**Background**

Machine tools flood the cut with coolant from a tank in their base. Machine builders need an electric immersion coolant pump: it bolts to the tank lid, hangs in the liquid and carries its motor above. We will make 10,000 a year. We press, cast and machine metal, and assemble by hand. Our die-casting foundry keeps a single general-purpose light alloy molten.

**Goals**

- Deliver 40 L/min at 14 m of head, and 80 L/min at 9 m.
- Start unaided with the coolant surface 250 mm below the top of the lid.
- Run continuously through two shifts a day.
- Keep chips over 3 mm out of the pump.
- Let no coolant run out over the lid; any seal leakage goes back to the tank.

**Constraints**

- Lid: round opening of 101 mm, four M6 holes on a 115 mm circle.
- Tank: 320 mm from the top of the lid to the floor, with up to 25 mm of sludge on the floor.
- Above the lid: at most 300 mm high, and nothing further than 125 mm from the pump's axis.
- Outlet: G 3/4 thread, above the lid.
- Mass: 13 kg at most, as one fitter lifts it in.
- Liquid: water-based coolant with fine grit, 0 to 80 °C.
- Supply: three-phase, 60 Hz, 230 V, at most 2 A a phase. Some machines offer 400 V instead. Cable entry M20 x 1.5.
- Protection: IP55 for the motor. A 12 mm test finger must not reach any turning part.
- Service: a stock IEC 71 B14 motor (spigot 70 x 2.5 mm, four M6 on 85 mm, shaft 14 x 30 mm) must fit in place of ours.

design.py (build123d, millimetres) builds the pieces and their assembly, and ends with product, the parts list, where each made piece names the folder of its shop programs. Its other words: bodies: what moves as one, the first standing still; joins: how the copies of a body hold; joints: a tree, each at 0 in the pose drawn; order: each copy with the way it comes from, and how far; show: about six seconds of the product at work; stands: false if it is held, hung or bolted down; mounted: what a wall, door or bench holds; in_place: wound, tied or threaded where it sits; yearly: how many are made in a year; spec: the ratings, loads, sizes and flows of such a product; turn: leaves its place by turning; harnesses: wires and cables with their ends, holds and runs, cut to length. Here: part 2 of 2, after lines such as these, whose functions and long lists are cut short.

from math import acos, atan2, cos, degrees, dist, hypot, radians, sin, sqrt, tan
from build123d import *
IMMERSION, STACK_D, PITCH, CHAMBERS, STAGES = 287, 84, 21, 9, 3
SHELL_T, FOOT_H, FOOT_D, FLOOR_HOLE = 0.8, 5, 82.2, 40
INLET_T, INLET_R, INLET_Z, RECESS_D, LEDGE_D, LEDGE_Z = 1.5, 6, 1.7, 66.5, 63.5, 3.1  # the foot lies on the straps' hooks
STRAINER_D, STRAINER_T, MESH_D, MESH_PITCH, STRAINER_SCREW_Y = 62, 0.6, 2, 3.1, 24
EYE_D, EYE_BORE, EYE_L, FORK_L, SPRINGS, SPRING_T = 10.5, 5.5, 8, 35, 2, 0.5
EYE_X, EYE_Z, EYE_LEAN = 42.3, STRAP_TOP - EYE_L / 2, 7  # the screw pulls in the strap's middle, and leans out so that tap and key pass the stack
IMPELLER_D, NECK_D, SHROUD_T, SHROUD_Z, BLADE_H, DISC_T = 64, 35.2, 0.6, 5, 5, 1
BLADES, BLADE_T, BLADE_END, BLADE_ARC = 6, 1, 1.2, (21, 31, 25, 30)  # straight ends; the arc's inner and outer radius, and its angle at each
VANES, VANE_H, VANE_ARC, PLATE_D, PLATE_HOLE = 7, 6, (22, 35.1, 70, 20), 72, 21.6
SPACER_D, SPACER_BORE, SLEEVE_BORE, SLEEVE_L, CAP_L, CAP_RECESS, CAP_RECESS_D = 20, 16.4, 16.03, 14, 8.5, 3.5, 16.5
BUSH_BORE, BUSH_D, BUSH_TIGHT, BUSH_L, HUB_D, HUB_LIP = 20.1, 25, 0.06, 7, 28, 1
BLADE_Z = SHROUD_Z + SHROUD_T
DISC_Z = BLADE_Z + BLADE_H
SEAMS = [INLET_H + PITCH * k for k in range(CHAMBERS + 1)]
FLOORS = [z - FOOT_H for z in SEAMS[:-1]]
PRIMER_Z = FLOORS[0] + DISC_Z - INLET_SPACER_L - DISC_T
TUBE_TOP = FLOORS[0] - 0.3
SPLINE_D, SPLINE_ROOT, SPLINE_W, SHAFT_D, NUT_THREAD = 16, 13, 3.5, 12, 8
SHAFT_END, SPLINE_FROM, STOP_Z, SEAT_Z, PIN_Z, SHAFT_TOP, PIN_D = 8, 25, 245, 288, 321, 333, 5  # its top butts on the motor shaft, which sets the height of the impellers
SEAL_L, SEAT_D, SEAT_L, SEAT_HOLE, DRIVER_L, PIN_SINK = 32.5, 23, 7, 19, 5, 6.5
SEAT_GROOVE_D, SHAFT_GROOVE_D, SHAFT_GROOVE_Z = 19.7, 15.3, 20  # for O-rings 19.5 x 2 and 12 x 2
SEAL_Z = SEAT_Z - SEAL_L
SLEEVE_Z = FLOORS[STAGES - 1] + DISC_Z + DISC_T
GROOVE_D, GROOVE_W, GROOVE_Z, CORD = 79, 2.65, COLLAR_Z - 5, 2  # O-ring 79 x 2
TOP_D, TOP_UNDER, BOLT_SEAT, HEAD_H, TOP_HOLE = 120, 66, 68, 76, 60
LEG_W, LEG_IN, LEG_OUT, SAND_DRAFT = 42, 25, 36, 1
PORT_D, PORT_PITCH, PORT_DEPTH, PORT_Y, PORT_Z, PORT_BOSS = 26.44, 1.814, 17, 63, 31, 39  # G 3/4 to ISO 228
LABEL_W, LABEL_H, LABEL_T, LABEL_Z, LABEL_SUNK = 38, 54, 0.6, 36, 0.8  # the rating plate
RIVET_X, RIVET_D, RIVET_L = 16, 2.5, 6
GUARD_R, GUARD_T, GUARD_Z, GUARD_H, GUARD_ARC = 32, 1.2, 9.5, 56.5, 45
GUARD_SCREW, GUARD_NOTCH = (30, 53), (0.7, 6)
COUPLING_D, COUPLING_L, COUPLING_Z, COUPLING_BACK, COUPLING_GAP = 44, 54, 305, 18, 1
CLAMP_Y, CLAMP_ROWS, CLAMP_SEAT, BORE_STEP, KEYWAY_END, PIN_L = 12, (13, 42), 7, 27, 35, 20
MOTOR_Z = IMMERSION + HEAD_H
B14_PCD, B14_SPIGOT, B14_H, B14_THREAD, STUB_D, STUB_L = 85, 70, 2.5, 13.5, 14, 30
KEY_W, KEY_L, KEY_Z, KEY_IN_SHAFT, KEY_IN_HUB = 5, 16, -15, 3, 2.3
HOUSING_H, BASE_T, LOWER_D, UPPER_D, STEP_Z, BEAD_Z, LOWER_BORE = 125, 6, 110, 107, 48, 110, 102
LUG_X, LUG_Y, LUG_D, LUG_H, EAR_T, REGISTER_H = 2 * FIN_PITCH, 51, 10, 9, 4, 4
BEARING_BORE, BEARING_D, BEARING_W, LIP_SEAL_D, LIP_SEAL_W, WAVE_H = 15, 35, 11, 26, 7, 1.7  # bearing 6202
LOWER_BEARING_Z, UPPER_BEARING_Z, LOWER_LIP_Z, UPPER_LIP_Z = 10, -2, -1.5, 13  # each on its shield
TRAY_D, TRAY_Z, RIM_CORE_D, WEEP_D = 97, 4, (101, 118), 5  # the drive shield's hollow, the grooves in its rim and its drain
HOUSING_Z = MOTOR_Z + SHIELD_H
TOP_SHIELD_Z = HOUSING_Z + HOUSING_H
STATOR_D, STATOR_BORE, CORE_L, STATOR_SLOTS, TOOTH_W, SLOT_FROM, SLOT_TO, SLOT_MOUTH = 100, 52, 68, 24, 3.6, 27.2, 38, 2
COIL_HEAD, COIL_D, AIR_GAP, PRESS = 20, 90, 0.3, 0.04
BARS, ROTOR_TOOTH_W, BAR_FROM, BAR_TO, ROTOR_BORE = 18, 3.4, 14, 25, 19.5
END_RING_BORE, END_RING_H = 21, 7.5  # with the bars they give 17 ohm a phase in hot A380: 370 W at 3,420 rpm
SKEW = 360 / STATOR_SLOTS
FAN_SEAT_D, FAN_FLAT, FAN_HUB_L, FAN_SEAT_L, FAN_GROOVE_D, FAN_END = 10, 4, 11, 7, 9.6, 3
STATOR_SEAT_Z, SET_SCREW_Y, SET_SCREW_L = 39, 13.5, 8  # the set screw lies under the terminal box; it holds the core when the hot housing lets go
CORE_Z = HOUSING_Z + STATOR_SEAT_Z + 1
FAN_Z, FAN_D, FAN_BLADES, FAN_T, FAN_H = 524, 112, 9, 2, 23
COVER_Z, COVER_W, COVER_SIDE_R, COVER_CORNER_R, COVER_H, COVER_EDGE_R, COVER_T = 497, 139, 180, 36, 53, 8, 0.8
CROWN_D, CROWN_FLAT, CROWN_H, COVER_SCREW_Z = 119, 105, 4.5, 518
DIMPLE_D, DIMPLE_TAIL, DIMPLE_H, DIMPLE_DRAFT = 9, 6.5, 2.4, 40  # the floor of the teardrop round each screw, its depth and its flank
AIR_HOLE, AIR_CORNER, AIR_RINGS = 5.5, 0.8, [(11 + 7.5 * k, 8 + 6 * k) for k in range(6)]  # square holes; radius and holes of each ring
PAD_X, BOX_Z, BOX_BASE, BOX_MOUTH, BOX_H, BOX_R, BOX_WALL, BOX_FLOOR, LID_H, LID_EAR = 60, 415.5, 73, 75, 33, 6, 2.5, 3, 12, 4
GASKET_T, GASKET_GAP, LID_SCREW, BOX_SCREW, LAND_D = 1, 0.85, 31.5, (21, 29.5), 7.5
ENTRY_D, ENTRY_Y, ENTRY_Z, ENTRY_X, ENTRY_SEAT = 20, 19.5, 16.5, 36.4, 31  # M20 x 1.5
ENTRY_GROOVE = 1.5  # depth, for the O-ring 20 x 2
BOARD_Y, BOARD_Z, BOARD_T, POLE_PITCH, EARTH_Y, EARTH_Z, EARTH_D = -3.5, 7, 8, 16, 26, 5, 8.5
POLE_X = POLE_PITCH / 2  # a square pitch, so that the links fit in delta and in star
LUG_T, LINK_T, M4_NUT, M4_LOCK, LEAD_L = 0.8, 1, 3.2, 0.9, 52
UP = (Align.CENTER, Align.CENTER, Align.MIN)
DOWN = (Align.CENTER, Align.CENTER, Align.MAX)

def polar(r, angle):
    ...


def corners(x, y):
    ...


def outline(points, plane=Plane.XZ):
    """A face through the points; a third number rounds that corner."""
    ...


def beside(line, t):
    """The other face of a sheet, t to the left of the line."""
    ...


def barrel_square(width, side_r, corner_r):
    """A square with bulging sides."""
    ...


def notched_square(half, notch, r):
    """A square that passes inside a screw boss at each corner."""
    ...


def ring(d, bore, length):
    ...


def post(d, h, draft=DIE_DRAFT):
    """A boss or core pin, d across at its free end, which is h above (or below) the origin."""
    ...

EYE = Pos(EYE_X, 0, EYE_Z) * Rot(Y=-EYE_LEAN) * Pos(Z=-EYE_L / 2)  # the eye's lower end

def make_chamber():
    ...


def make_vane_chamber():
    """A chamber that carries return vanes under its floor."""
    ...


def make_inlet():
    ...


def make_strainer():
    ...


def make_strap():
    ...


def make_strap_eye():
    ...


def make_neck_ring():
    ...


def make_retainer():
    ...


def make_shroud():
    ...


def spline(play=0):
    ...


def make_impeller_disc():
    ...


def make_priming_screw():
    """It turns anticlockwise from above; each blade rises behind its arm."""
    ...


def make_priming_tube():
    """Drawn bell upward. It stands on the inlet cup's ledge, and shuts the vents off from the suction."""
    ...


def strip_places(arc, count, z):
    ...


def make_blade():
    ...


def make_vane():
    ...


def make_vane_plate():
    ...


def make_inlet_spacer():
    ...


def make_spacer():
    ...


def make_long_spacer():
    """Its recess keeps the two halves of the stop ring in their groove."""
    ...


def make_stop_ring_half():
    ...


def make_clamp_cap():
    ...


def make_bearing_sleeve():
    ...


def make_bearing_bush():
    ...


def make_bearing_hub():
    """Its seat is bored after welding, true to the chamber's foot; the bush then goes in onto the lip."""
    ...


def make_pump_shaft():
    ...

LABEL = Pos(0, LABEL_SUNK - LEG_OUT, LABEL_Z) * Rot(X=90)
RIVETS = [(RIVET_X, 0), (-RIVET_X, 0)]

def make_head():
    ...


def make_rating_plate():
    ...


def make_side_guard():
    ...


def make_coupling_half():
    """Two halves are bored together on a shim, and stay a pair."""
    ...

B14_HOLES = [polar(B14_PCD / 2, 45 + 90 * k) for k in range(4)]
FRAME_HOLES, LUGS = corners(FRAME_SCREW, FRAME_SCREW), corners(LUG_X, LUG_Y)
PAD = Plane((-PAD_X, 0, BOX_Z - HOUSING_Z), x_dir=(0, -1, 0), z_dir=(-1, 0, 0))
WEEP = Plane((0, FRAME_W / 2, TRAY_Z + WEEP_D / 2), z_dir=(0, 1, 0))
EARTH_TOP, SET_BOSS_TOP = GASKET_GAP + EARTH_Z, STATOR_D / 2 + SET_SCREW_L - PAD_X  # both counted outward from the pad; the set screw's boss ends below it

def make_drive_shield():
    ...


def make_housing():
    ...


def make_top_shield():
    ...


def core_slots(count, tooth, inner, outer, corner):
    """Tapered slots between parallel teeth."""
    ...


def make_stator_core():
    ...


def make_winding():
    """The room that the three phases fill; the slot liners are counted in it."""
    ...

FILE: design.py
def rotor_bars():
    """Skewed by one slot of the stator."""
    return [Solid.extrude_linear_with_rotation(slot, (0, 0, 0), (0, 0, CORE_L), SKEW) for slot in core_slots(BARS, ROTOR_TOOTH_W, BAR_FROM, BAR_TO, 1.5)]


def make_rotor_core():
    with BuildPart() as core:
        add(ring(STATOR_BORE - 2 * AIR_GAP, ROTOR_BORE, CORE_L))
        add(rotor_bars(), mode=Mode.SUBTRACT)
    return core.part


def end_rings():
    inner, outer = END_RING_BORE / 2, BAR_TO + 0.4
    with BuildPart() as rings:
        for z, h in ((0, -END_RING_H), (CORE_L, END_RING_H)):
            revolve(outline([(inner, z), (outer, z), (outer - 0.4, z + h, 1), (inner + 0.7, z + h, 1)]))
    return rings.part


def make_cage():
    with BuildPart() as cage:
        add(end_rings())
        add(rotor_bars())
    return cage.part


def motor_shaft_line():
    """Radius and height above the motor's face, from the drive end up. Both lip seals run on the stub's size, which the bearings pass freely."""
    stub, seat, body, fan = STUB_D / 2, (BEARING_BORE + 0.01) / 2, (ROTOR_BORE + PRESS) / 2, (FAN_SEAT_D + 2 * PRESS) / 2
    low, high, fan_z = LOWER_BEARING_Z, TOP_SHIELD_Z - MOTOR_Z + UPPER_BEARING_Z, FAN_Z - MOTOR_Z
    clip, groove, top = fan_z + FAN_HUB_L, FAN_GROOVE_D / 2, high + BEARING_W
    return [(stub - 0.7, -STUB_L), (stub, -STUB_L + 0.7), (stub, low - 4), (seat, low - 2.5), (seat, low - 1.1), (14.3 / 2, low - 1.1), (14.3 / 2, low), (seat, low),
            (seat, low + BEARING_W), (body - 0.3, low + BEARING_W), (body, low + BEARING_W + 1), (body, high - 1), (body - 0.3, high), (seat, high), (seat, top + 0.5), (stub, top + 2),
            (stub, fan_z - 1), (stub - 0.3, fan_z), (fan, fan_z), (fan, clip), (groove, clip), (groove, clip + 1.1), (fan, clip + 1.1), (fan, clip + FAN_END - 0.7), (fan - 0.7, clip + FAN_END)]


def make_motor_shaft():
    line = motor_shaft_line()
    with BuildPart() as shaft:
        revolve(outline([(0, line[0][1]), *line, (0, line[-1][1])]))
        with BuildSketch(Plane((STUB_D / 2 - KEY_IN_SHAFT, 0, KEY_Z), x_dir=(0, 0, 1), z_dir=(1, 0, 0))):
            SlotOverall(KEY_L, KEY_W)
        extrude(amount=KEY_W, mode=Mode.SUBTRACT)
        with Locations((FAN_FLAT, 0, FAN_Z - MOTOR_Z)):
            Box(5, FAN_SEAT_D, FAN_HUB_L + FAN_END, align=(Align.MIN, Align.CENTER, Align.MIN), mode=Mode.SUBTRACT)
    return shaft.part


def fan_bore():
    with BuildSketch() as bore:
        Circle(FAN_SEAT_D / 2)
        split(bisect_by=Plane.YZ.offset(FAN_FLAT), keep=Keep.BOTTOM)
    return bore.sketch


def make_fan():
    hub, tip, lean = FAN_SEAT_D / 2 + 2.8, FAN_D / 2, 0.3
    with BuildPart() as blade:
        extrude(outline([(-0.9, FAN_T - 0.5), (0.9, FAN_T - 0.5), (0.9 - lean, FAN_H), (-0.9 + lean, FAN_H)], Plane.YZ), tip)
        extrude(outline([(hub - 1.5, 0), (tip - 1.5, 0), (tip - 2.2, FAN_H, 3), (32, FAN_H), (16, 9), (hub - 1.5, 9)]), 1, both=True, mode=Mode.INTERSECT)
    with BuildPart() as fan:
        revolve(outline([(0, 0), (tip, 0), (tip - 0.05, FAN_T), (hub + 0.2, FAN_T, 1.5), (hub - 0.2, FAN_HUB_L), (0, FAN_HUB_L)]))
        with PolarLocations(0, FAN_BLADES):
            add(blade.part)
        fillet(fan.edges(Select.NEW), FAN_T / 2)
        extrude(fan_bore(), FAN_HUB_L, mode=Mode.SUBTRACT)
        add(post(FAN_SEAT_D + 0.4, FAN_HUB_L - FAN_SEAT_L), mode=Mode.SUBTRACT)  # lead-in
    return fan.part


def cover_form(inset, bottom=0):
    """The solid under the cover's outer face, or under a face that lies inset from it."""
    crown = [(CROWN_D / 2 + 0.5, COVER_H), (CROWN_D / 2 - 1.5, COVER_H, 2.4), (CROWN_FLAT / 2, COVER_H + CROWN_H, 3.2), (0, COVER_H + CROWN_H)]
    crown = beside(crown, inset)
    with BuildPart() as form:
        extrude(Pos(Z=bottom) * barrel_square(COVER_W - 2 * inset, COVER_SIDE_R - inset, COVER_CORNER_R - inset), COVER_H - inset - bottom)
        fillet(form.edges().group_by(Axis.Z)[-1], COVER_EDGE_R - inset)
        revolve(outline([*crown, (0, COVER_H - 3), (crown[0][0], COVER_H - 3)]))
    return form.part


def air_holes():
    with BuildSketch() as holes:
        for r, count in AIR_RINGS:
            with PolarLocations(r, count, 90):
                RectangleRounded(AIR_HOLE, AIR_HOLE, AIR_CORNER)
    return holes.sketch


COVER_SEATS = [Rot(Z=a) * Pos(0, DIMPLE_H - COVER_W / 2, COVER_SCREW_Z - COVER_Z) * Rot(X=90) for a in (0, 180)]


def teardrop(grow):
    """The floor of a dimple, grown all round."""
    r, tip = DIMPLE_D / 2 + grow, 1 + grow
    side = degrees(acos((r - tip) / DIMPLE_TAIL))
    (x, y), (u, v) = polar(r, 90 - side), polar(tip, 90 - side)
    with BuildSketch() as drop:
        with BuildLine():
            ThreePointArc((x, y), (0, -r), (-x, y))
            Line((-x, y), (-u, DIMPLE_TAIL + v))
            ThreePointArc((-u, DIMPLE_TAIL + v), (0, DIMPLE_TAIL + tip), (u, DIMPLE_TAIL + v))
            Line((u, DIMPLE_TAIL + v), (x, y))
        make_face()
    return drop.sketch


def dimpled_form(inset, bottom=0):
    grow, deep = inset * tan(radians(45 - DIMPLE_DRAFT / 2)), DIMPLE_H + 2
    with BuildPart() as dimple:
        loft([Pos(Z=-inset) * teardrop(grow), Pos(Z=deep - inset) * teardrop(grow + deep * tan(radians(DIMPLE_DRAFT)))])
        fillet(dimple.edges().group_by(Axis.Z)[0], COVER_T + inset)
    with BuildPart() as form:
        add(cover_form(inset, bottom))
        add([seat * dimple.part for seat in COVER_SEATS], mode=Mode.SUBTRACT)
        fillet(form.edges(Select.NEW), 2 * COVER_T - inset)
    return form.part


def cover_shell(form):
    with BuildPart() as cover:
        add(form(0))
        add(form(COVER_T, -1), mode=Mode.SUBTRACT)
        extrude(Pos(Z=COVER_H + CROWN_H) * air_holes(), -2, mode=Mode.SUBTRACT)
        with Locations(*COVER_SEATS):
            Hole(4.5 / 2, DIMPLE_H + 1)
    return cover.part


def make_fan_cover():
    return cover_shell(dimpled_form)


# ---------------------------------------------------------------- terminal box
BOX_DRAFT = degrees(atan2((BOX_MOUTH - BOX_BASE) / 2, BOX_H))
BOARD_SCREWS = [(0, BOARD_Y + s * POLE_PITCH / 2) for s in (1, -1)]
POLES = [(x, BOARD_Y + k * POLE_PITCH) for x in (POLE_X, -POLE_X) for k in (-1, 0, 1)]


def box_room(wall=BOX_WALL, boss=4.2):
    """The opening of box and lid, which passes inside the four lid screws."""
    return notched_square(BOX_MOUTH / 2 - wall, LID_SCREW - boss, boss - 1)


def box_casting():
    with BuildPart() as box:
        with BuildSketch(Plane.XY.offset(BOX_H)):
            RectangleRounded(BOX_MOUTH, BOX_MOUTH, BOX_R)
        extrude(amount=-BOX_H, taper=BOX_DRAFT)
        extrude(Pos(Z=BOX_H) * box_room(), BOX_FLOOR - BOX_H, taper=BOX_DRAFT, mode=Mode.SUBTRACT)
        thick = [(30, ENTRY_Y - 14, 2), (BOX_BASE / 2 - 0.3, ENTRY_Y - 14), (BOX_BASE / 2 - 0.3, 29), (30, 29)]
        extrude(outline(thick, Plane.XY.offset(1)), BOX_H - 4, taper=1.5)  # thicker wall for the entry's thread
        for p, depth in zip(corners(LID_SCREW, LID_SCREW), (11, 20, 20, 20)):  # the corners are cored from behind
            add(Pos(p) * post(4.2, depth), mode=Mode.SUBTRACT)
        with Locations(*BOARD_SCREWS):
            add(post(8.5, BOARD_Z))
        with Locations(*corners(*BOX_SCREW)):  # bare lands: they stop the gasket's squeeze, and bond the box to the frame
            add(post(LAND_D, -GASKET_GAP))
        with Locations((0, EARTH_Y, BOX_FLOOR)):
            add(post(EARTH_D + 2, -BOX_FLOOR, 3), mode=Mode.SUBTRACT)
        with BuildSketch():  # the leads come in at both sides of the board
            with Locations((19.5, BOARD_Y), (-19.5, BOARD_Y)):
                RectangleRounded(15, 39, 4)
        extrude(amount=BOX_FLOOR + 0.5, taper=-3, mode=Mode.SUBTRACT)
    return box.part


def make_terminal_box():
    with BuildPart() as box:
        add(box_casting())
        with Locations(*[(*p, BOX_H) for p in corners(LID_SCREW, LID_SCREW)]):
            Hole(4 / 2, 8.3)
        with Locations(*corners(*BOX_SCREW)):
            Hole(4.5 / 2, BOX_FLOOR + 0.5)
        with Locations(*BOARD_SCREWS):
            Hole(4 / 2, BOARD_Z + 1)
        with Locations(Plane((ENTRY_X, ENTRY_Y, ENTRY_Z), z_dir=(1, 0, 0))):
            Cylinder(ENTRY_SEAT / 2, 3, align=UP, mode=Mode.SUBTRACT)
            Hole(ENTRY_D / 2, 12)
    return box.part


def make_box_lid():
    with BuildPart() as lid:
        with BuildSketch():
            RectangleRounded(BOX_MOUTH, BOX_MOUTH, BOX_R)
        extrude(amount=LID_H, taper=4)
        fillet(lid.edges().group_by(Axis.Z)[-1], 3)
        for x, y in corners(LID_SCREW + 5.5, LID_SCREW + 5.5):  # the screw heads lie in notches
            with BuildSketch(Plane((x, y, LID_H + 1))):
                RectangleRounded(21, 21, 5)
            extrude(amount=LID_EAR - LID_H - 1, taper=3, mode=Mode.SUBTRACT)
        extrude(box_room(boss=6.7), LID_H - BOX_WALL, taper=3, mode=Mode.SUBTRACT)
        with Locations(*[(*p, LID_EAR) for p in corners(LID_SCREW, LID_SCREW)]):
            add(post(4.5, -LID_EAR, 3), mode=Mode.SUBTRACT)
    return lid.part


def make_lid_gasket():
    with BuildPart() as gasket:
        with BuildSketch():
            RectangleRounded(BOX_MOUTH, BOX_MOUTH, BOX_R)
            add(box_room(wall=3, boss=4.5), mode=Mode.SUBTRACT)
            with Locations(*corners(LID_SCREW, LID_SCREW)):
                Circle(4.2 / 2, mode=Mode.SUBTRACT)
        extrude(amount=GASKET_T)
    return gasket.part


def make_box_gasket():
    with BuildPart() as gasket:
        with BuildSketch():
            RectangleRounded(BOX_BASE, BOX_BASE, BOX_R - 1)
            RectangleRounded(BOX_BASE - 10, 2 * BOX_SCREW[1] - 13, 3, mode=Mode.SUBTRACT)
            with Locations((0, EARTH_Y - 3)):
                SlotCenterToCenter(6, EARTH_D + 2, rotation=90, mode=Mode.SUBTRACT)
            with Locations(*corners(*BOX_SCREW)):
                Circle((LAND_D + 0.5) / 2, mode=Mode.SUBTRACT)
        extrude(amount=GASKET_T)
    return gasket.part


def make_link():
    with BuildPart() as link:
        with BuildSketch():
            SlotCenterToCenter(2 * POLE_X, 8)
            with GridLocations(2 * POLE_X, 0, 2, 1):
                Circle(4.3 / 2, mode=Mode.SUBTRACT)
        extrude(amount=LINK_T)
    return link.part


# ---------------------------------------------------------------- bought parts
def cap_screw(d, length):
    """ISO 4762"""
    head, key = {5: (8.5, 4), 6: (10, 5)}[d]
    with BuildPart() as screw:
        revolve(outline([(0, -length), (d / 2 - 0.6, -length), (d / 2, 0.6 - length), (d / 2, 0), (head / 2, 0), (head / 2, d - 0.5), (head / 2 - 0.5, d), (0, d)]))
        with BuildSketch(Plane.XY.offset(d)):
            RegularPolygon(key / 2, 6, major_radius=False)
        extrude(amount=-0.55 * d, mode=Mode.SUBTRACT)
    return screw.part


def pan_screw(d, length):
    """ISO 7045, and the tapping screw 2.9"""
    head, high = {2.9: (5.5, 2.4), 4: (8, 3.1)}[d]
    with BuildPart() as screw:
        revolve(outline([(0, -length), (0.38 * d, -length), (d / 2, 0.12 * d - length), (d / 2, 0), (head / 2, 0), (head / 2, high, 0.6 * high), (0, high)]))
        with Locations((0, 0, high)), PolarLocations(0, 2, angular_range=180):
            Box(head / 2, d / 5, high / 2, align=DOWN, mode=Mode.SUBTRACT)
    return screw.part


def nut(d, flats, high, collar=0):
    """ISO 4032, or ISO 7040 with its collar"""
    with BuildPart() as part:
        with BuildSketch():
            RegularPolygon(flats / 2, 6, major_radius=False)
        extrude(amount=high)
        revolve(outline([(0, 0), (flats / 2, 0), (0.6 * flats, 0.08 * flats), (0.6 * flats, high - 0.08 * flats), (flats / 2, high), (0, high)]), mode=Mode.INTERSECT)
        if collar:
            Cylinder(0.46 * flats, high + collar, align=UP)
        Hole(d / 2)
    return part.part


def make_lock_washer():
    """DIN 127 B, M4, pressed flat"""
    with BuildPart() as washer:
        add(ring(7.6, 4.6, M4_LOCK))
        with Locations(Pos(3, 0, M4_LOCK / 2) * Rot(X=30)):
            Box(3, 0.3, 4 * M4_LOCK, mode=Mode.SUBTRACT)
    return washer.part


def make_set_screw():
    """ISO 4026, M5"""
    with BuildPart() as screw:
        revolve(outline([(0, -SET_SCREW_L), (1.75, -SET_SCREW_L), (2.5, 0.75 - SET_SCREW_L), (2.5, 0), (0, 0)]))
        with BuildSketch():
            RegularPolygon(2.5 / 2, 6, major_radius=False)
        extrude(amount=-3, mode=Mode.SUBTRACT)
    return screw.part


def make_disc_spring():
    """DIN 2093 A 10, pressed flat; 0.75 high when free"""
    return ring(10, 5.2, SPRING_T)


def make_rivet():
    """ISO 8746, as driven: its hole has pressed the ridges flat"""
    r = RIVET_D / 2
    with BuildPart() as rivet:
        with BuildSketch(Plane.XZ):
            with BuildLine():
                TangentArc((0, 1.5), (2.2, 0), tangent=(1, 0))
                Polyline((2.2, 0), (r, 0), (r, 0.75 - RIVET_L), (r - 0.3, -RIVET_L), (0, -RIVET_L), (0, 1.5))
            make_face()
        revolve()
    return rivet.part


def make_pin():
    with BuildPart() as pin:
        Cylinder(PIN_D / 2, PIN_L, align=UP)
        chamfer(pin.edges().filter_by(GeomType.CIRCLE), 0.5)
    return pin.part


def make_key():
    with BuildPart() as key:
        with BuildSketch():
            SlotOverall(KEY_L, KEY_W)
        extrude(amount=KEY_W)
    return key.part


def shaft_circlip(groove, back, lug):
    """DIN 471, 1 thick"""
    r = groove / 2
    with BuildPart() as clip:
        with BuildSketch():
            with Locations((0, 0.2 * back)):
                Circle(r + 0.8 * back)
            with Locations((0, -0.6 * r)):
                Rectangle(10.1, r + lug, align=(Align.CENTER, Align.MAX))
            Circle(r + lug, mode=Mode.INTERSECT)
            Circle(r, mode=Mode.SUBTRACT)
            Rectangle(3.3, groove, align=(Align.CENTER, Align.MAX), mode=Mode.SUBTRACT)
            with Locations(*[(x, -sqrt((r + lug - 1.7) ** 2 - x**2)) for x in (3.35, -3.35)]):
                Circle(0.85, mode=Mode.SUBTRACT)
        extrude(amount=1)
    return clip.part


def make_bore_circlip():
    """DIN 472, 35 x 1.5"""
    r = BEARING_D / 2 + 1
    with BuildPart() as clip:
        with BuildSketch():
            Circle(r)
            with Locations((0, -0.7)):
                Circle(r - 2.7, mode=Mode.SUBTRACT)
            with Locations(polar(r - 2.8, -68), polar(r - 2.8, -112)):
                Circle(2.6)
                Circle(1.25, mode=Mode.SUBTRACT)
            Rectangle(6.8, 2 * r, align=(Align.CENTER, Align.MAX), mode=Mode.SUBTRACT)
        extrude(amount=1.5)
    return clip.part


def make_outer_ring():
    with BuildPart() as outer:
        revolve(outline([(10.8, 0.3), (14.3, 0.3), (14.3, 0), (BEARING_D / 2, 0, 0.6), (BEARING_D / 2, BEARING_W, 0.6), (14.3, BEARING_W), (14.3, BEARING_W - 0.3), (10.8, BEARING_W - 0.3),
                         (10.8, 7.5), (9.8, 6.5), (9.8, 4.5), (10.8, 3.5)]))  # with its balls and shields
    return outer.part


def make_inner_ring():
    with BuildPart() as inner:
        revolve(outline([(BEARING_BORE / 2, 0, 0.6), (10.7, 0), (10.7, 3.45), (9.75, 4.45), (9.75, 6.55), (10.7, 7.55), (10.7, BEARING_W), (BEARING_BORE / 2, BEARING_W, 0.6)]))
    return inner.part


def make_wave_washer():
    """3 high when free; it presses the outer ring down, and is drawn 0.15 into ring and shield."""
    rise = (WAVE_H - 0.4) / 2
    edges = [Edge.make_spline([(*polar(r, a), rise + (rise + 0.15) * cos(radians(3 * a))) for a in range(0, 360, 10)], periodic=True) for r in (29 / 2, 34.6 / 2)]
    with BuildPart() as washer:
        extrude(Face.make_surface_from_curves(*edges), amount=0.4, dir=(0, 0, 1))
    return washer.part


def make_lip_seal():
    r, out, w = STUB_D / 2, LIP_SEAL_D / 2, LIP_SEAL_W
    with BuildPart() as seal:
        revolve(outline([(r + 1.5, 0), (out - 0.4, 0), (out, 0.7), (out, w - 0.7), (out - 0.4, w), (out - 1.4, w), (out - 1.5, 2), (r + 2.1, 2), (r + 2.5, w - 0.4), (r + 1.6, w - 0.4), (r, 5), (r + 1.4, 2)]))
    return seal.part


def o_ring(bore):
    with BuildPart() as part:
        Torus((bore + CORD) / 2, CORD / 2)
    return part.part


def make_seal_seat():
    with BuildPart() as seat:
        add(ring(SEAT_D - 0.2, SHAFT_D + 1, SEAT_L))
        add(Pos(Z=(SEAT_L - GROOVE_W) / 2) * ring(SEAT_D, SEAT_GROOVE_D, GROOVE_W), mode=Mode.SUBTRACT)
    return seat.part


def make_seal_head():
    """Driver, spring and carbide ring. The driver's skirt grips the end of the spline."""
    r, top = SHAFT_D / 2 + 0.05, SEAL_L - SEAT_L
    with BuildPart() as head:
        revolve(outline([(r, -DRIVER_L), (10.5, -DRIVER_L), (10.5, 4), (9.5, 4), (9.5, top - 9), (11, top - 9), (11, top - 2), (9, top - 2), (9, top), (r, top)]))
        extrude(spline(play=0.2), -DRIVER_L, mode=Mode.SUBTRACT)
        with Locations((0, 0, SHAFT_GROOVE_Z)):
            Cylinder(SHAFT_GROOVE_D / 2, GROOVE_W, mode=Mode.SUBTRACT)
    return head.part


def make_terminal_board():
    with BuildPart() as board:
        with BuildSketch():
            with Locations((0, BOARD_Y)):
                RectangleRounded(32, 48, 4)
        extrude(amount=BOARD_T)
        with Locations(*[(*p, BOARD_T) for p in BOARD_SCREWS]):
            CounterBoreHole(4.5 / 2, 8.6 / 2, BOARD_T / 2)
        with Locations(*[(*p, BOARD_T) for p in POLES]):
            Cylinder(4 / 2, 11, align=UP)
    return board.part


def make_conduit_adaptor():
    with BuildPart() as adaptor:
        add(nut(15, 28, 9))
        Cylinder(30 / 2, 2, align=UP)
        Cylinder(ENTRY_D / 2, 7, align=DOWN)
        add(ring(ENTRY_D + 2 * GROOVE_W, ENTRY_D, ENTRY_GROOVE), mode=Mode.SUBTRACT)
        Hole(15 / 2)
    return adaptor.part


def make_entry_plug():
    with BuildPart() as plug:
        revolve(outline([(0, -11), (7, -11), (7.54, -8), (7.54, 0), (8.7, 0), (8.7, 0.8), (6.5, 0.8), (6, -10), (0, -10)]))
    return plug.part


def make_drain_plug():
    r = WEEP_D / 2 + 0.2
    with BuildPart() as plug:
        revolve(outline([(0, -7), (r - 0.6, -7), (r, -5), (r, 0), (4, 0), (4, 1.5), (0, 1.5)]))
    return plug.part


def facing(at, way):
    return Plane(at, z_dir=way).location


if __name__ == "__main__":
    working, guided = FLOORS[:STAGES], FLOORS[1 : STAGES + 1]
    half_turns = (Rot(Z=0), Rot(Z=180))
    head_at, motor_at, housing_at, shield_at = Pos(Z=IMMERSION), Pos(Z=MOTOR_Z), Pos(Z=HOUSING_Z), Pos(Z=TOP_SHIELD_Z)
    box_at = housing_at * PAD.location * Pos(Z=GASKET_GAP)
    lid_at = box_at * Pos(Z=BOX_H + GASKET_GAP)
    entry_at = box_at * facing((ENTRY_X, ENTRY_Y, ENTRY_Z), (1, 0, 0))
    bearings = (motor_at * Pos(Z=LOWER_BEARING_Z), shield_at * Pos(Z=UPPER_BEARING_Z))
    cover_seats = [Pos(Z=COVER_Z) * seat for seat in COVER_SEATS]
    box_seats, lid_seats = [box_at * Pos(*p, BOX_FLOOR) for p in corners(*BOX_SCREW)], [lid_at * Pos(*p, LID_EAR) for p in corners(LID_SCREW, LID_SCREW)]
    earth_seat, on_lock = box_at * Pos(0, EARTH_Y, EARTH_Z + 0.8), Pos(Z=M4_LOCK)
    squeeze, pole_z = Pos(Z=(GASKET_GAP - GASKET_T) / 2 - GASKET_GAP), BOARD_Z + BOARD_T + LUG_T
    chamber, neck_ring, retainer, shroud, blade, disc = make_chamber(), make_neck_ring(), make_retainer(), make_shroud(), make_blade(), make_impeller_disc()
    vane, vane_plate, spacer, strap, eye, half, guard = make_vane(), make_vane_plate(), make_spacer(), make_strap(), make_strap_eye(), make_coupling_half(), make_side_guard()
    stop, inner_ring, outer_ring, lip_seal, link = make_stop_ring_half(), make_inner_ring(), make_outer_ring(), make_lip_seal(), make_link()
    m6x20, m5x20, m5x16, m5x12, m4x12, m4x10, m4x8 = cap_screw(6, 20), cap_screw(5, 20), cap_screw(5, 16), cap_screw(5, 12), pan_screw(4, 12), pan_screw(4, 10), pan_screw(4, 8)
    rivet, m4_nut, m4_lock = make_rivet(), nut(4, 7, M4_NUT), make_lock_washer()
    vane_chamber, disc_spring = make_vane_chamber(), make_disc_spring()

    assembly = Compound(children=[
        head_at * make_head(),  # Pump head-1
        head_at * Pos(Z=GROOVE_Z + GROOVE_W / 2) * o_ring(GROOVE_D),  # Head O-ring-1
        *[Pos(Z=z) * chamber for z in FLOORS if z not in guided],  # Chamber
        *[Pos(Z=z) * vane_chamber for z in guided],  # Vane chamber
        Location() * make_inlet(),  # Inlet cup-1
        Pos(Z=TUBE_TOP) * Rot(X=180) * make_priming_tube(),  # Priming tube-1
        Pos(Z=LEDGE_Z - STRAINER_T) * make_strainer(),  # Strainer-1
        facing((0, STRAINER_SCREW_Y, LEDGE_Z - STRAINER_T), (0, 0, -1)) * pan_screw(2.9, 6.5),  # Strainer screw-1
        *[turn * strap for turn in half_turns],  # Strap
        *[turn * EYE * eye for turn in half_turns],  # Strap eye
        *[turn * EYE * Pos(Z=-(k + 1) * SPRING_T) * disc_spring for k in range(SPRINGS) for turn in half_turns],  # Strap spring
        *[turn * EYE * Pos(Z=-SPRINGS * SPRING_T) * Rot(X=180) * m5x20 for turn in half_turns],  # Strap screw
        *[Pos(Z=z + SHELL_T) * neck_ring for z in working],  # Neck ring
        *[Pos(Z=z + SHELL_T) * retainer for z in working],  # Ring retainer
        *[place * vane for z in guided for place in strip_places(VANE_ARC, VANES, z - VANE_H)],  # Return vane
        *[Pos(Z=z - VANE_H - SHELL_T) * vane_plate for z in guided],  # Vane plate
        Pos(Z=guided[-1] - VANE_H) * make_bearing_hub(),  # Bearing hub-1
        Pos(Z=guided[-1] - VANE_H + HUB_LIP) * make_bearing_bush(),  # Bearing bush-1
        Pos(Z=SHAFT_END) * make_pump_shaft(),  # Pump shaft-1
        *[Pos(Z=z) * shroud for z in working],  # Impeller shroud
        *[place * blade for z in working for place in strip_places(BLADE_ARC, BLADES, z + BLADE_Z)],  # Impeller blade
        *[Pos(Z=z + DISC_Z) * disc for z in working],  # Impeller disc
        *[Pos(Z=z + DISC_Z + DISC_T) * spacer for z in working[:-1]],  # Spacer
        Pos(Z=SLEEVE_Z) * make_bearing_sleeve(),  # Bearing sleeve-1
        Pos(Z=SLEEVE_Z + SLEEVE_L) * make_long_spacer(),  # Long spacer-1
        *[Pos(Z=STOP_Z) * turn * stop for turn in half_turns],  # Stop ring half
        Pos(Z=PRIMER_Z + DISC_T) * make_inlet_spacer(),  # Inlet spacer-1
        Pos(Z=PRIMER_Z) * make_priming_screw(),  # Priming screw-1
        Pos(Z=PRIMER_Z) * make_clamp_cap(),  # Clamp cap-1
        facing((0, 0, PRIMER_Z - CAP_L), (0, 0, -1)) * nut(NUT_THREAD, 13, 6.8, 2.4),  # Shaft nut-1
        Pos(Z=SEAT_Z - SEAT_L) * make_seal_seat(),  # Seal seat-1
        Pos(Z=SEAL_Z) * make_seal_head(),  # Seal head-1
        Pos(Z=SEAT_Z - SEAT_L / 2) * o_ring(SEAT_GROOVE_D - 0.1),  # Seat O-ring-1
        Pos(Z=SEAL_Z + SHAFT_GROOVE_Z) * o_ring(SHAFT_D - 0.2),  # Shaft O-ring-1
        facing((-PIN_L / 2, 0, PIN_Z), (1, 0, 0)) * make_pin(),  # Shaft pin-1
        *[Pos(Z=COUPLING_Z) * turn * half for turn in half_turns],  # Coupling half
        *[turn * facing((CLAMP_SEAT, CLAMP_Y, COUPLING_Z + z), (1, 0, 0)) * m6x20 for turn in half_turns for z in CLAMP_ROWS],  # Coupling screw
        *[head_at * Pos(Z=GUARD_Z) * turn * guard for turn in half_turns],  # Side guard
        *[head_at * turn * facing((LEG_W / 2 + GUARD_T, s * GUARD_SCREW[0], GUARD_SCREW[1]), (1, 0, 0)) * m4x8 for turn in half_turns for s in (1, -1)],  # Side guard screw
        head_at * LABEL * make_rating_plate(),  # Rating plate-1
        *[head_at * LABEL * Pos(*p, LABEL_T) * rivet for p in RIVETS],  # Plate rivet
        *[head_at * facing((*p, BOLT_SEAT), (0, 0, -1)) * m6x20 for p in B14_HOLES],  # Motor bolt
        motor_at * make_drive_shield(),  # Drive shield-1
        motor_at * WEEP.location * make_drain_plug(),  # Drain plug-1
        housing_at * make_housing(),  # Motor housing-1
        shield_at * make_top_shield(),  # Top shield-1
        *[housing_at * Pos(*p, BASE_T) * m5x16 for p in FRAME_HOLES],  # Housing screw
        *[shield_at * Pos(*p, EAR_T) * m5x12 for p in LUGS],  # Shield screw
        Pos(Z=CORE_Z) * make_stator_core(),  # Stator core-1
        housing_at * PAD.location * Pos(0, SET_SCREW_Y, SET_BOSS_TOP + PRESS) * make_set_screw(),  # Stator set screw-1
        Pos(Z=CORE_Z) * make_winding(),  # Winding-1
        Pos(Z=CORE_Z) * make_rotor_core(),  # Rotor core-1
        Pos(Z=CORE_Z) * make_cage(),  # Rotor cage-1
        motor_at * make_motor_shaft(),  # Motor shaft-1
        motor_at * Plane((STUB_D / 2 - KEY_IN_SHAFT, 0, KEY_Z), x_dir=(0, 0, 1), z_dir=(1, 0, 0)).location * make_key(),  # Key-1
        *[place * inner_ring for place in bearings],  # Bearing inner ring
        *[place * outer_ring for place in bearings],  # Bearing outer ring
        bearings[0] * Pos(Z=-1) * shaft_circlip(14.3, 2.2, 3.6),  # Shaft circlip-1
        bearings[0] * Pos(Z=BEARING_W) * make_bore_circlip(),  # Bore circlip-1
        bearings[1] * Pos(Z=BEARING_W) * make_wave_washer(),  # Wave washer-1
        motor_at * Pos(Z=LOWER_LIP_Z) * lip_seal,  # Lip seal-1
        shield_at * Pos(Z=UPPER_LIP_Z + LIP_SEAL_W) * Rot(X=180) * lip_seal,  # Lip seal-2
        Pos(Z=FAN_Z) * make_fan(),  # Fan-1
        Pos(Z=FAN_Z + FAN_HUB_L) * Rot(Z=90) * shaft_circlip(FAN_GROOVE_D, 1.8, 3.3),  # Fan circlip-1
        Pos(Z=COVER_Z) * make_fan_cover(),  # Fan cover-1
        *[seat * m4_lock for seat in cover_seats],  # Cover washer
        *[seat * on_lock * m4x8 for seat in cover_seats],  # Cover screw
        box_at * squeeze * make_box_gasket(),  # Box gasket-1
        box_at * make_terminal_box(),  # Terminal box-1
        *[seat * m4_lock for seat in box_seats],  # Box washer
        *[seat * on_lock * m4x12 for seat in box_seats],  # Box screw
        box_at * Pos(Z=BOARD_Z) * make_terminal_board(),  # Terminal board-1
        *[box_at * Pos(*p, BOARD_Z + BOARD_T / 2) * m4x10 for p in BOARD_SCREWS],  # Board screw
        *[box_at * Pos(*p, z) * m4_nut for z in (pole_z, pole_z + M4_NUT + LINK_T + M4_LOCK) for p in POLES],  # Terminal nut
        *[box_at * Pos(*p, pole_z + M4_NUT + LINK_T) * m4_lock for p in POLES],  # Terminal washer
        *[box_at * Pos(0, y, pole_z + M4_NUT) * link for _, y in POLES[:3]],  # Delta link
        box_at * Pos(0, EARTH_Y, EARTH_Z) * ring(9, 4.3, 0.8),  # Earth washer-1
        earth_seat * m4_lock,  # Earth lock washer-1
        earth_seat * on_lock * m4x10,  # Earth screw-1
        lid_at * squeeze * make_lid_gasket(),  # Lid gasket-1
        lid_at * make_box_lid(),  # Box lid-1
        *[seat * m4_lock for seat in lid_seats],  # Lid washer
        *[seat * on_lock * m4x12 for seat in lid_seats],  # Lid screw
        entry_at * Rot(Z=12) * make_conduit_adaptor(),  # Conduit adaptor-1
        entry_at * Pos(Z=ENTRY_GROOVE / 2) * o_ring(ENTRY_D),  # Entry O-ring-1
        entry_at * Pos(Z=9) * make_entry_plug(),  # Entry plug-1
    ])


def copies(name, count, first=1):
    return [f"{name}-{k}" for k in range(first, first + count)]


def put(names, way=None, travel=None):
    step = {"put": [names] if isinstance(names, str) else names}
    return step | ({"from": way, "travel": travel} if way else {})


def made(material, finish, **more):
    return {"material": material, "finish": finish, **more}


def bought(name, material=None, finish=None, **more):
    return {key: value for key, value in {"bought": name, "material": material, "finish": finish, **more}.items() if value}


def thread(male, d, pitch, start, end):
    return {"male": male, "d": d, "pitch": pitch, "from": list(start), "to": list(end)}


def on_box(x, y, z):
    return [-PAD_X - GASKET_GAP - z, -x, BOX_Z + y]


ABOVE, BELOW, LEFT, RIGHT, FRONT, BACK = [0, 0, 1], [0, 0, -1], [-1, 0, 0], [1, 0, 0], [0, -1, 0], [0, 1, 0]
STAINLESS, DIE_CAST = ("stainless steel 304", "stainless steel"), ("aluminium A380", "black paint")
LOCK_WASHER = bought("spring lock washer M4, DIN 127 B, 4.1 x 7.6 x 0.9", "zinc steel", "zinc steel", grams=0.2)

MADE = {
    "Pump head": made("cast iron", "black paint"),
    "Chamber": made(*STAINLESS),
    "Vane chamber": made(*STAINLESS),
    "Inlet cup": made(*STAINLESS),
    "Priming tube": made(*STAINLESS),
    "Priming screw": made(*STAINLESS),
    "Inlet spacer": made(*STAINLESS),
    "Strainer": made(*STAINLESS),
    "Strap": made(*STAINLESS),
    "Strap eye": made(*STAINLESS),
    "Neck ring": made("PTFE", "white plastic"),
    "Ring retainer": made(*STAINLESS),
    "Return vane": made(*STAINLESS),
    "Vane plate": made(*STAINLESS),
    "Bearing hub": made(*STAINLESS),
    "Bearing bush": made("ceramic Al2O3", "white ceramic"),
    "Bearing sleeve": made("tungsten carbide", "tungsten carbide"),
    "Pump shaft": made("stainless steel 316", "stainless steel"),
    "Impeller shroud": made(*STAINLESS),
    "Impeller blade": made(*STAINLESS),
    "Impeller disc": made(*STAINLESS),
    "Spacer": made(*STAINLESS),
    "Long spacer": made(*STAINLESS),
    "Stop ring half": made(*STAINLESS),
    "Clamp cap": made(*STAINLESS),
    "Coupling half": made("cast iron", "blackened steel"),
    "Side guard": made(*STAINLESS),
    "Rating plate": made(*STAINLESS),
    "Drive shield": made(*DIE_CAST),
    "Motor housing": made(*DIE_CAST),
    "Top shield": made(*DIE_CAST),
    "Stator core": made("electrical steel M400-50A", "grey steel"),
    "Winding": made("copper winding", "copper"),
    "Rotor core": made("electrical steel M400-50A", "grey steel"),
    "Rotor cage": made("aluminium A380", "aluminium"),
    "Motor shaft": made("steel C45", "bright steel"),
    "Fan": made("PP-GF30", "black plastic"),
    "Fan cover": made("steel DC01", "black paint"),
    "Box gasket": made("rubber NBR", "black rubber"),
    "Terminal box": made(*DIE_CAST),
    "Delta link": made("brass C260", "brass"),
    "Lid gasket": made("rubber NBR", "black rubber"),
    "Box lid": made(*DIE_CAST),
}
BOUGHT = {  # screws without a lock washer are set with thread-locking compound, which is not listed under the joins
    "Head O-ring": bought("ORING 79x2", "rubber FKM", "black rubber"),
    "Strainer screw": bought("TAPPING 2.9x6.5", *STAINLESS),
    "Strap spring": bought("disc spring DIN 2093 A, 10 x 5.2 x 0.5, 325 N", "stainless spring steel 301", "stainless steel", grams=0.22, flexible=True),
    "Strap screw": bought("ISO4762 M5x20", *STAINLESS),
    "Shaft nut": bought("ISO7040 M8", *STAINLESS),
    "Seal seat": bought("stationary seat for mechanical seal EN 12756 size 12, tungsten carbide", "tungsten carbide", "grey steel", grams=18),
    "Seal head": bought("rotary unit of mechanical seal EN 12756 size 12, splined driver, tungsten carbide face, 30 N", *STAINLESS, grams=36),
    "Seat O-ring": bought("ORING 19.5x2", "rubber FKM", "black rubber"),
    "Shaft O-ring": bought("ORING 12x2", "rubber FKM", "black rubber"),
    "Shaft pin": bought("ISO2338 5x20"),
    "Coupling screw": bought("ISO4762 M6x20"),
    "Side guard screw": bought("ISO7045 M4x8"),
    "Plate rivet": bought("grooved pin 2.5 x 6, round head, steel, ISO 8746", "mild steel", "zinc steel", grams=0.335),
    "Motor bolt": bought("ISO4762 M6x20"),
    "Housing screw": bought("ISO4762 M5x16", finish="zinc steel"),
    "Shield screw": bought("ISO4762 M5x12"),
    "Stator set screw": bought("ISO4026 M5x8"),
    "Drain plug": bought("drain plug for a 5 hole", "rubber NBR", "black rubber", grams=0.3),
    "Key": bought("parallel key DIN6885 A 5 x 5 x 16, steel C45", "steel C45", "bright steel", grams=2.9),
    "Bearing inner ring": bought("BEARING 6202"),
    "Bearing outer ring": bought("BEARING 6202"),
    "Shaft circlip": bought("shaft circlip DIN 471 15 x 1, groove 14.3 x 1.1", "spring steel", "blackened spring steel", grams=0.7, flexible=True),
    "Fan circlip": bought("shaft circlip DIN 471 10 x 1, groove 9.6 x 1.1", "spring steel", "blackened spring steel", grams=0.35, flexible=True),
    "Bore circlip": bought("bore circlip DIN 472 35 x 1.5, groove 37 x 1.6", "spring steel", "blackened spring steel", grams=3.3, flexible=True),
    "Wave washer": bought("wave spring washer for bearing 6202, 34.6 x 29 x 0.4, free height 3, 60 N", "spring steel", "bright steel", grams=0.9, flexible=True),
    "Lip seal": bought("rotary shaft seal 14 x 26 x 7, type A, nbr", "rubber", "black rubber", grams=5.5),
    "Cover washer": LOCK_WASHER,
    "Cover screw": bought("ISO7045 M4x8"),
    "Box washer": LOCK_WASHER,
    "Box screw": bought("ISO7045 M4x12"),
    "Terminal board": bought("motor terminal board, six M4 brass studs, 500 V 16 A", "BMC", "#d8d2bd plastic", grams=34,
                             threads=[thread(True, 4, 0.7, (*p, BOARD_T), (*p, BOARD_T + 11)) for p in POLES]),
    "Board screw": bought("ISO7045 M4x10"),
    "Terminal nut": bought("ISO4032 M4", "brass C360", "brass"),
    "Terminal washer": LOCK_WASHER,
    "Earth washer": bought("ISO7089 M4"),
    "Earth lock washer": LOCK_WASHER,
    "Earth screw": bought("ISO7045 M4x10"),
    "Lid washer": LOCK_WASHER,
    "Lid screw": bought("ISO7045 M4x12"),
    "Conduit adaptor": bought("conduit adaptor M20 x 1.5 to 3/8 NPT", "PA6", "#efe9d6 plastic", grams=7, threads=[thread(True, ENTRY_D, 1.5, (0, 0, 0), (0, 0, -7))]),
    "Entry O-ring": bought("ORING 20x2", "rubber NBR", "black rubber"),
    "Entry plug": bought("tapered protective plug 15", "LDPE", "#c0182e plastic", grams=1),
}

joins, groups = [], []
stack = ["Chamber-1", *copies("Vane chamber", STAGES), *copies("Chamber", CHAMBERS - STAGES - 1, 2)]
for n in range(1, STAGES + 1):  # the tongues of blades and vanes are laser welded in their slots, from the outside
    blades, vanes = copies("Impeller blade", BLADES, BLADES * (n - 1) + 1), copies("Return vane", VANES, VANES * (n - 1) + 1)
    joins += [[b, f"{side}-{n}", "weld"] for b in blades for side in ("Impeller shroud", "Impeller disc")]
    joins += [[v, f"{side}-{n}", "weld"] for v in vanes for side in ("Vane plate", "Vane chamber")]
    joins += [[f"Ring retainer-{n}", stack[n - 1], "press"]]
    groups += [{"group": f"impeller {n}", "steps": [put(f"Impeller disc-{n}"), put(blades, BELOW, 10), put(f"Impeller shroud-{n}", BELOW, 10)]}]
for n in range(1, STAGES + 2):
    steps = [put(stack[n - 1])]
    if n > 1:
        steps += [put(copies("Return vane", VANES, VANES * (n - 2) + 1), BELOW, 10), put(f"Vane plate-{n - 1}", BELOW, 10)]
    steps += [put(name, ABOVE, 35) for name in ((f"Neck ring-{n}", f"Ring retainer-{n}") if n <= STAGES else ("Bearing hub-1", "Bearing bush-1"))]
    groups += [{"group": f"chamber {n}", "steps": steps}]
groups += [{"group": f"strap {n}", "steps": [put(f"Strap-{n}"), put(f"Strap eye-{n}", ABOVE, 15)]} for n in (1, 2)]
lean_out, lean_down = polar(1, EYE_LEAN - 90)

leads = {"name": "Stator leads", "after": "Board screw-1", "ends": {}, "runs": [], "wires": []}
for (x, y), name, net, colour in zip(POLES, ("U1", "V1", "W1", "W2", "U2", "V2"), ("L1", "L2", "L3") * 2, ("brown", "black", "grey") * 2):
    side, across = x / POLE_X, 16 - (y - BOARD_Y) / 2.5
    start = [-sqrt((COIL_D / 2) ** 2 - across**2), -side * across, CORE_Z - 10.5]
    leads["ends"][f"coil {name}"] = {"on": "Winding-1", "by": "lead", "at": start, "out": LEFT}
    leads["ends"][name] = {"on": "Terminal board-1", "by": "ring M4", "at": on_box(x, y, BOARD_Z + BOARD_T), "out": [0, -side, 0], "row": LEFT}
    leads["runs"].append({"via": [f"coil {name}", LEAD_L, on_box(23 * side, y, BOX_FLOOR), name], "cover": "sleeve"})
    leads["wires"].append([net, f"coil {name}.1", f"{name}.1", f"0.5 mm2 {colour} silicone 600 V", 1.0])

product = {
    "name": "Vertical immersion coolant pump, three stages, 0.37 kW",
    "yearly": 10000,
    "pieces": {name: {"folder": name.lower().replace(" ", "_"), **piece} for name, piece in MADE.items()} | BOUGHT,
    "bodies": {
        "frame": ["Pump head-1"],
        "rotor": ["Motor shaft-1", "Rotor core-1", "Rotor cage-1", "Fan-1", "Fan circlip-1", "Key-1", "Shaft circlip-1", *copies("Bearing inner ring", 2), *copies("Coupling half", 2),
                  *copies("Coupling screw", 4), "Shaft pin-1", "Pump shaft-1", "Seal head-1", "Shaft O-ring-1", *copies("Stop ring half", 2), "Long spacer-1", "Bearing sleeve-1", *copies("Spacer", STAGES - 1),
                  *copies("Impeller disc", STAGES), *copies("Impeller shroud", STAGES), *copies("Impeller blade", STAGES * BLADES), "Inlet spacer-1", "Priming screw-1", "Clamp cap-1", "Shaft nut-1"],
    },
    "joins": joins + [
        ["Bearing hub-1", f"Vane plate-{STAGES}", "weld"], ["Bearing hub-1", "Bearing bush-1", "press"],  # the hub is warmed to 250 C, and shrinks round the bush
        ["Strap eye-1", "Strap-1", "weld"], ["Strap eye-2", "Strap-2", "weld"], ["Priming tube-1", "Inlet cup-1", "weld"],  # laser welds
        *[[rivet, "Pump head-1", "press"] for rivet in copies("Plate rivet", 2)],
        ["Shaft circlip-1", "Motor shaft-1", "clamp"], ["Fan circlip-1", "Motor shaft-1", "clamp"], ["Bore circlip-1", "Drive shield-1", "snap"],
        ["Seat O-ring-1", "Seal seat-1", "press"], ["Seat O-ring-1", "Pump head-1", "press"],  # the seat is held by its squeezed O-ring
        *[[half, shaft, "clamp"] for half in copies("Coupling half", 2) for shaft in ("Motor shaft-1", "Pump shaft-1")],
        ["Stator core-1", "Motor housing-1", "press"],  # shrunk on; stator, rotor core and lip seals go in to the stop of their tool
        ["Winding-1", "Stator core-1", "glue"],  # held by its slots and its varnish
        ["Rotor cage-1", "Rotor core-1", "overmould"], ["Rotor core-1", "Motor shaft-1", "press"], ["Fan-1", "Motor shaft-1", "press"],
        ["Bearing inner ring-1", "Motor shaft-1", "press"], ["Bearing inner ring-2", "Motor shaft-1", "press"],
        ["Lip seal-1", "Drive shield-1", "press"], ["Lip seal-2", "Top shield-1", "press"], ["Entry plug-1", "Conduit adaptor-1", "press"], ["Drain plug-1", "Drive shield-1", "press"],
    ],
    "joints": [{"name": "spin", "type": "hinge", "on": "frame", "moves": "rotor", "at": [0, 0, MOTOR_Z + LOWER_BEARING_Z + BEARING_W / 2], "axis": ABOVE}],
    "order": [
        *groups,
        {"group": "inlet", "steps": [put("Inlet cup-1"), put("Priming tube-1", ABOVE, 50)]},
        {"group": "seat", "steps": [put("Seal seat-1"), put("Seat O-ring-1", ABOVE, 10)]},
        {"group": "seal", "steps": [put("Seal head-1"), put("Shaft O-ring-1", ABOVE, 15)]},
        {"group": "shaft", "steps": [put("Pump shaft-1"), put("Stop ring half-1", RIGHT, 10), put("Stop ring half-2", LEFT, 10), put("Long spacer-1", BELOW, 245), put("@seal", ABOVE, 90)]},
        {"group": "rotor", "steps": [put("Rotor core-1"), put("Rotor cage-1", ABOVE, 80), put("Motor shaft-1", BELOW, 130)]},  # the cage is cast in place
        {"group": "drive end", "steps": [put("Drive shield-1"), put(["Bearing outer ring-1", "Bearing inner ring-1"], ABOVE, 30), put("Bore circlip-1", ABOVE, 20), put("Drain plug-1", BACK, 10)]},
        {"group": "stator", "steps": [put("Stator core-1"), {"put": ["Winding-1"], "in_place": "wound"}]},
        {"group": "entry", "steps": [put("Conduit adaptor-1"), put("Entry O-ring-1", BACK, 10), put("Entry plug-1", FRONT, 15)]},
        {"group": "motor", "steps": [
            put("Motor housing-1"), put("@stator", BELOW, 130), put("Stator set screw-1", LEFT, 20), put("@drive end", BELOW, 30), put(copies("Housing screw", 4), ABOVE, 20),
            put("@rotor", ABOVE, 180), put("Shaft circlip-1", BELOW, 45), put("Lip seal-1", BELOW, 40), put("Key-1", RIGHT, 10),
            put(["Bearing outer ring-2", "Bearing inner ring-2"], ABOVE, 50), put("Wave washer-1", ABOVE, 40), put("Top shield-1", ABOVE, 50), put(copies("Shield screw", 4), ABOVE, 20),
            put("Lip seal-2", ABOVE, 35), put("Fan-1", ABOVE, 25), put("Fan circlip-1", ABOVE, 10), put("Fan cover-1", ABOVE, 60),
            *[put(f"Cover {name}-{n}", way, 15) for n, way in ((1, FRONT), (2, BACK)) for name in ("washer", "screw")],
            put("Box gasket-1", LEFT, 20), put("Terminal box-1", LEFT, 20), put(copies("Box washer", 4), LEFT, 40), put(copies("Box screw", 4), LEFT, 50),
            put("Terminal board-1", LEFT, 40), put(copies("Board screw", 2), LEFT, 40),
            put(copies("Terminal nut", 6), LEFT, 25), put(copies("Delta link", 3), LEFT, 25), put(copies("Terminal washer", 6), LEFT, 25), put(copies("Terminal nut", 6, 7), LEFT, 25),
            put("Earth washer-1", LEFT, 30), put("Earth lock washer-1", LEFT, 30), put("Earth screw-1", LEFT, 35), put("@entry", FRONT, 15),
            put("Lid gasket-1", LEFT, 10), put("Box lid-1", LEFT, 10), put(copies("Lid washer", 4), LEFT, 15), put(copies("Lid screw", 4), LEFT, 25)]},
        put("Pump head-1"), put("Rating plate-1", FRONT, 35), put(copies("Plate rivet", 2), FRONT, 40), put("Head O-ring-1", BELOW, 10), put("@seat", BELOW, 60),
        put("@shaft", BELOW, 110), put("Bearing sleeve-1", BELOW, 110),
        *[put(stack[n - 1], BELOW, SEAMS[n]) for n in range(CHAMBERS, STAGES + 1, -1)], put(f"@chamber {STAGES + 1}", BELOW, 130),
        *[put(name, BELOW, 110) for n in range(STAGES, 0, -1) for name in [f"@impeller {n}", *[f"Spacer-{n - 1}"] * (n > 1), f"@chamber {n}"]],
        put("Inlet spacer-1", BELOW, 50), put("Priming screw-1", BELOW, 30), put("Clamp cap-1", BELOW, 25), put("Shaft nut-1", BELOW, 20), put("@inlet", BELOW, 50),
        {"put": ["@strap 1"], "path": [[0, 0, -4], [30, 0, 0]]}, {"put": ["@strap 2"], "path": [[0, 0, -4], [-30, 0, 0]]},
        *[put(name, [s * lean_out, 0, lean_down], 19.5) for n, s in ((1, 1), (2, -1)) for name in (f"Strap spring-{n}", f"Strap spring-{n + 2}", f"Strap screw-{n}")],
        {"put": ["Strainer-1"], "turn": {"at": [0, -STRAINER_D / 2, LEDGE_Z], "axis": RIGHT, "angle": -1.4}, "path": [[0, 2.2, 0], [0, 0, -15]]}, put("Strainer screw-1", BELOW, 15),
        put("@motor", ABOVE, 40), put(copies("Motor bolt", 4), BELOW, 25),
        put("Shaft pin-1", RIGHT, 70), *[{"put": [f"Coupling half-{n}"], "path": [[10 * s, 0, 0], [0, 0, -7], [60 * s, 0, 0]]} for n, s in ((1, 1), (2, -1))],
        put(copies("Coupling screw", 2), RIGHT, 80), put(copies("Coupling screw", 2, 3), LEFT, 80),
        put("Side guard-1", RIGHT, 50), put(copies("Side guard screw", 2), RIGHT, 50), put("Side guard-2", LEFT, 50), put(copies("Side guard screw", 2, 3), LEFT, 50),
    ],
    "harnesses": [leads],
    "spec": {
        # 370 W is the shaft's output, of about 500 W drawn; fuses and overload relay are the machine tool's; IP55 needs the conduit in place of the plug
        "volts": 230, "watts": 370, "ip": 55, "size": [None, None, 555], "grams": 11500,
        "mates": [["Pump head-1", "G3/4 port", [0, PORT_Y, IMMERSION + PORT_Z], FRONT], ["Pump head-1", "PCD 115"], ["Motor shaft-1", "IEC 71 B14 motor", [0, 0, MOTOR_Z], ABOVE], ["Terminal box-1", "M20x1.5"]],
        "flows": [{"of": "water-based coolant", "bar": 1.9, "in": [15, 0, 12], "out": [0, PORT_Y - 5, IMMERSION + PORT_Z], "bore": 4}],
        "loads": [{"joint": "spin", "newton_metres": 1.03}, {"in": "Pump head-1", "bar": 1.9}, {"on": "Pump shaft-1", "newtons": 170, "way": BELOW, "at": [0, 0, SLEEVE_Z]},
                  {"on": "Inlet cup-1", "newtons": 1700, "way": BELOW}],  # the pull of both straps, of which the pressure takes 850
    },
    "stands": False,
    "mounted": ["Pump head-1"],
    "show": [{"move": {"spin": 2160}, "seconds": 6, "steady": True}],
}
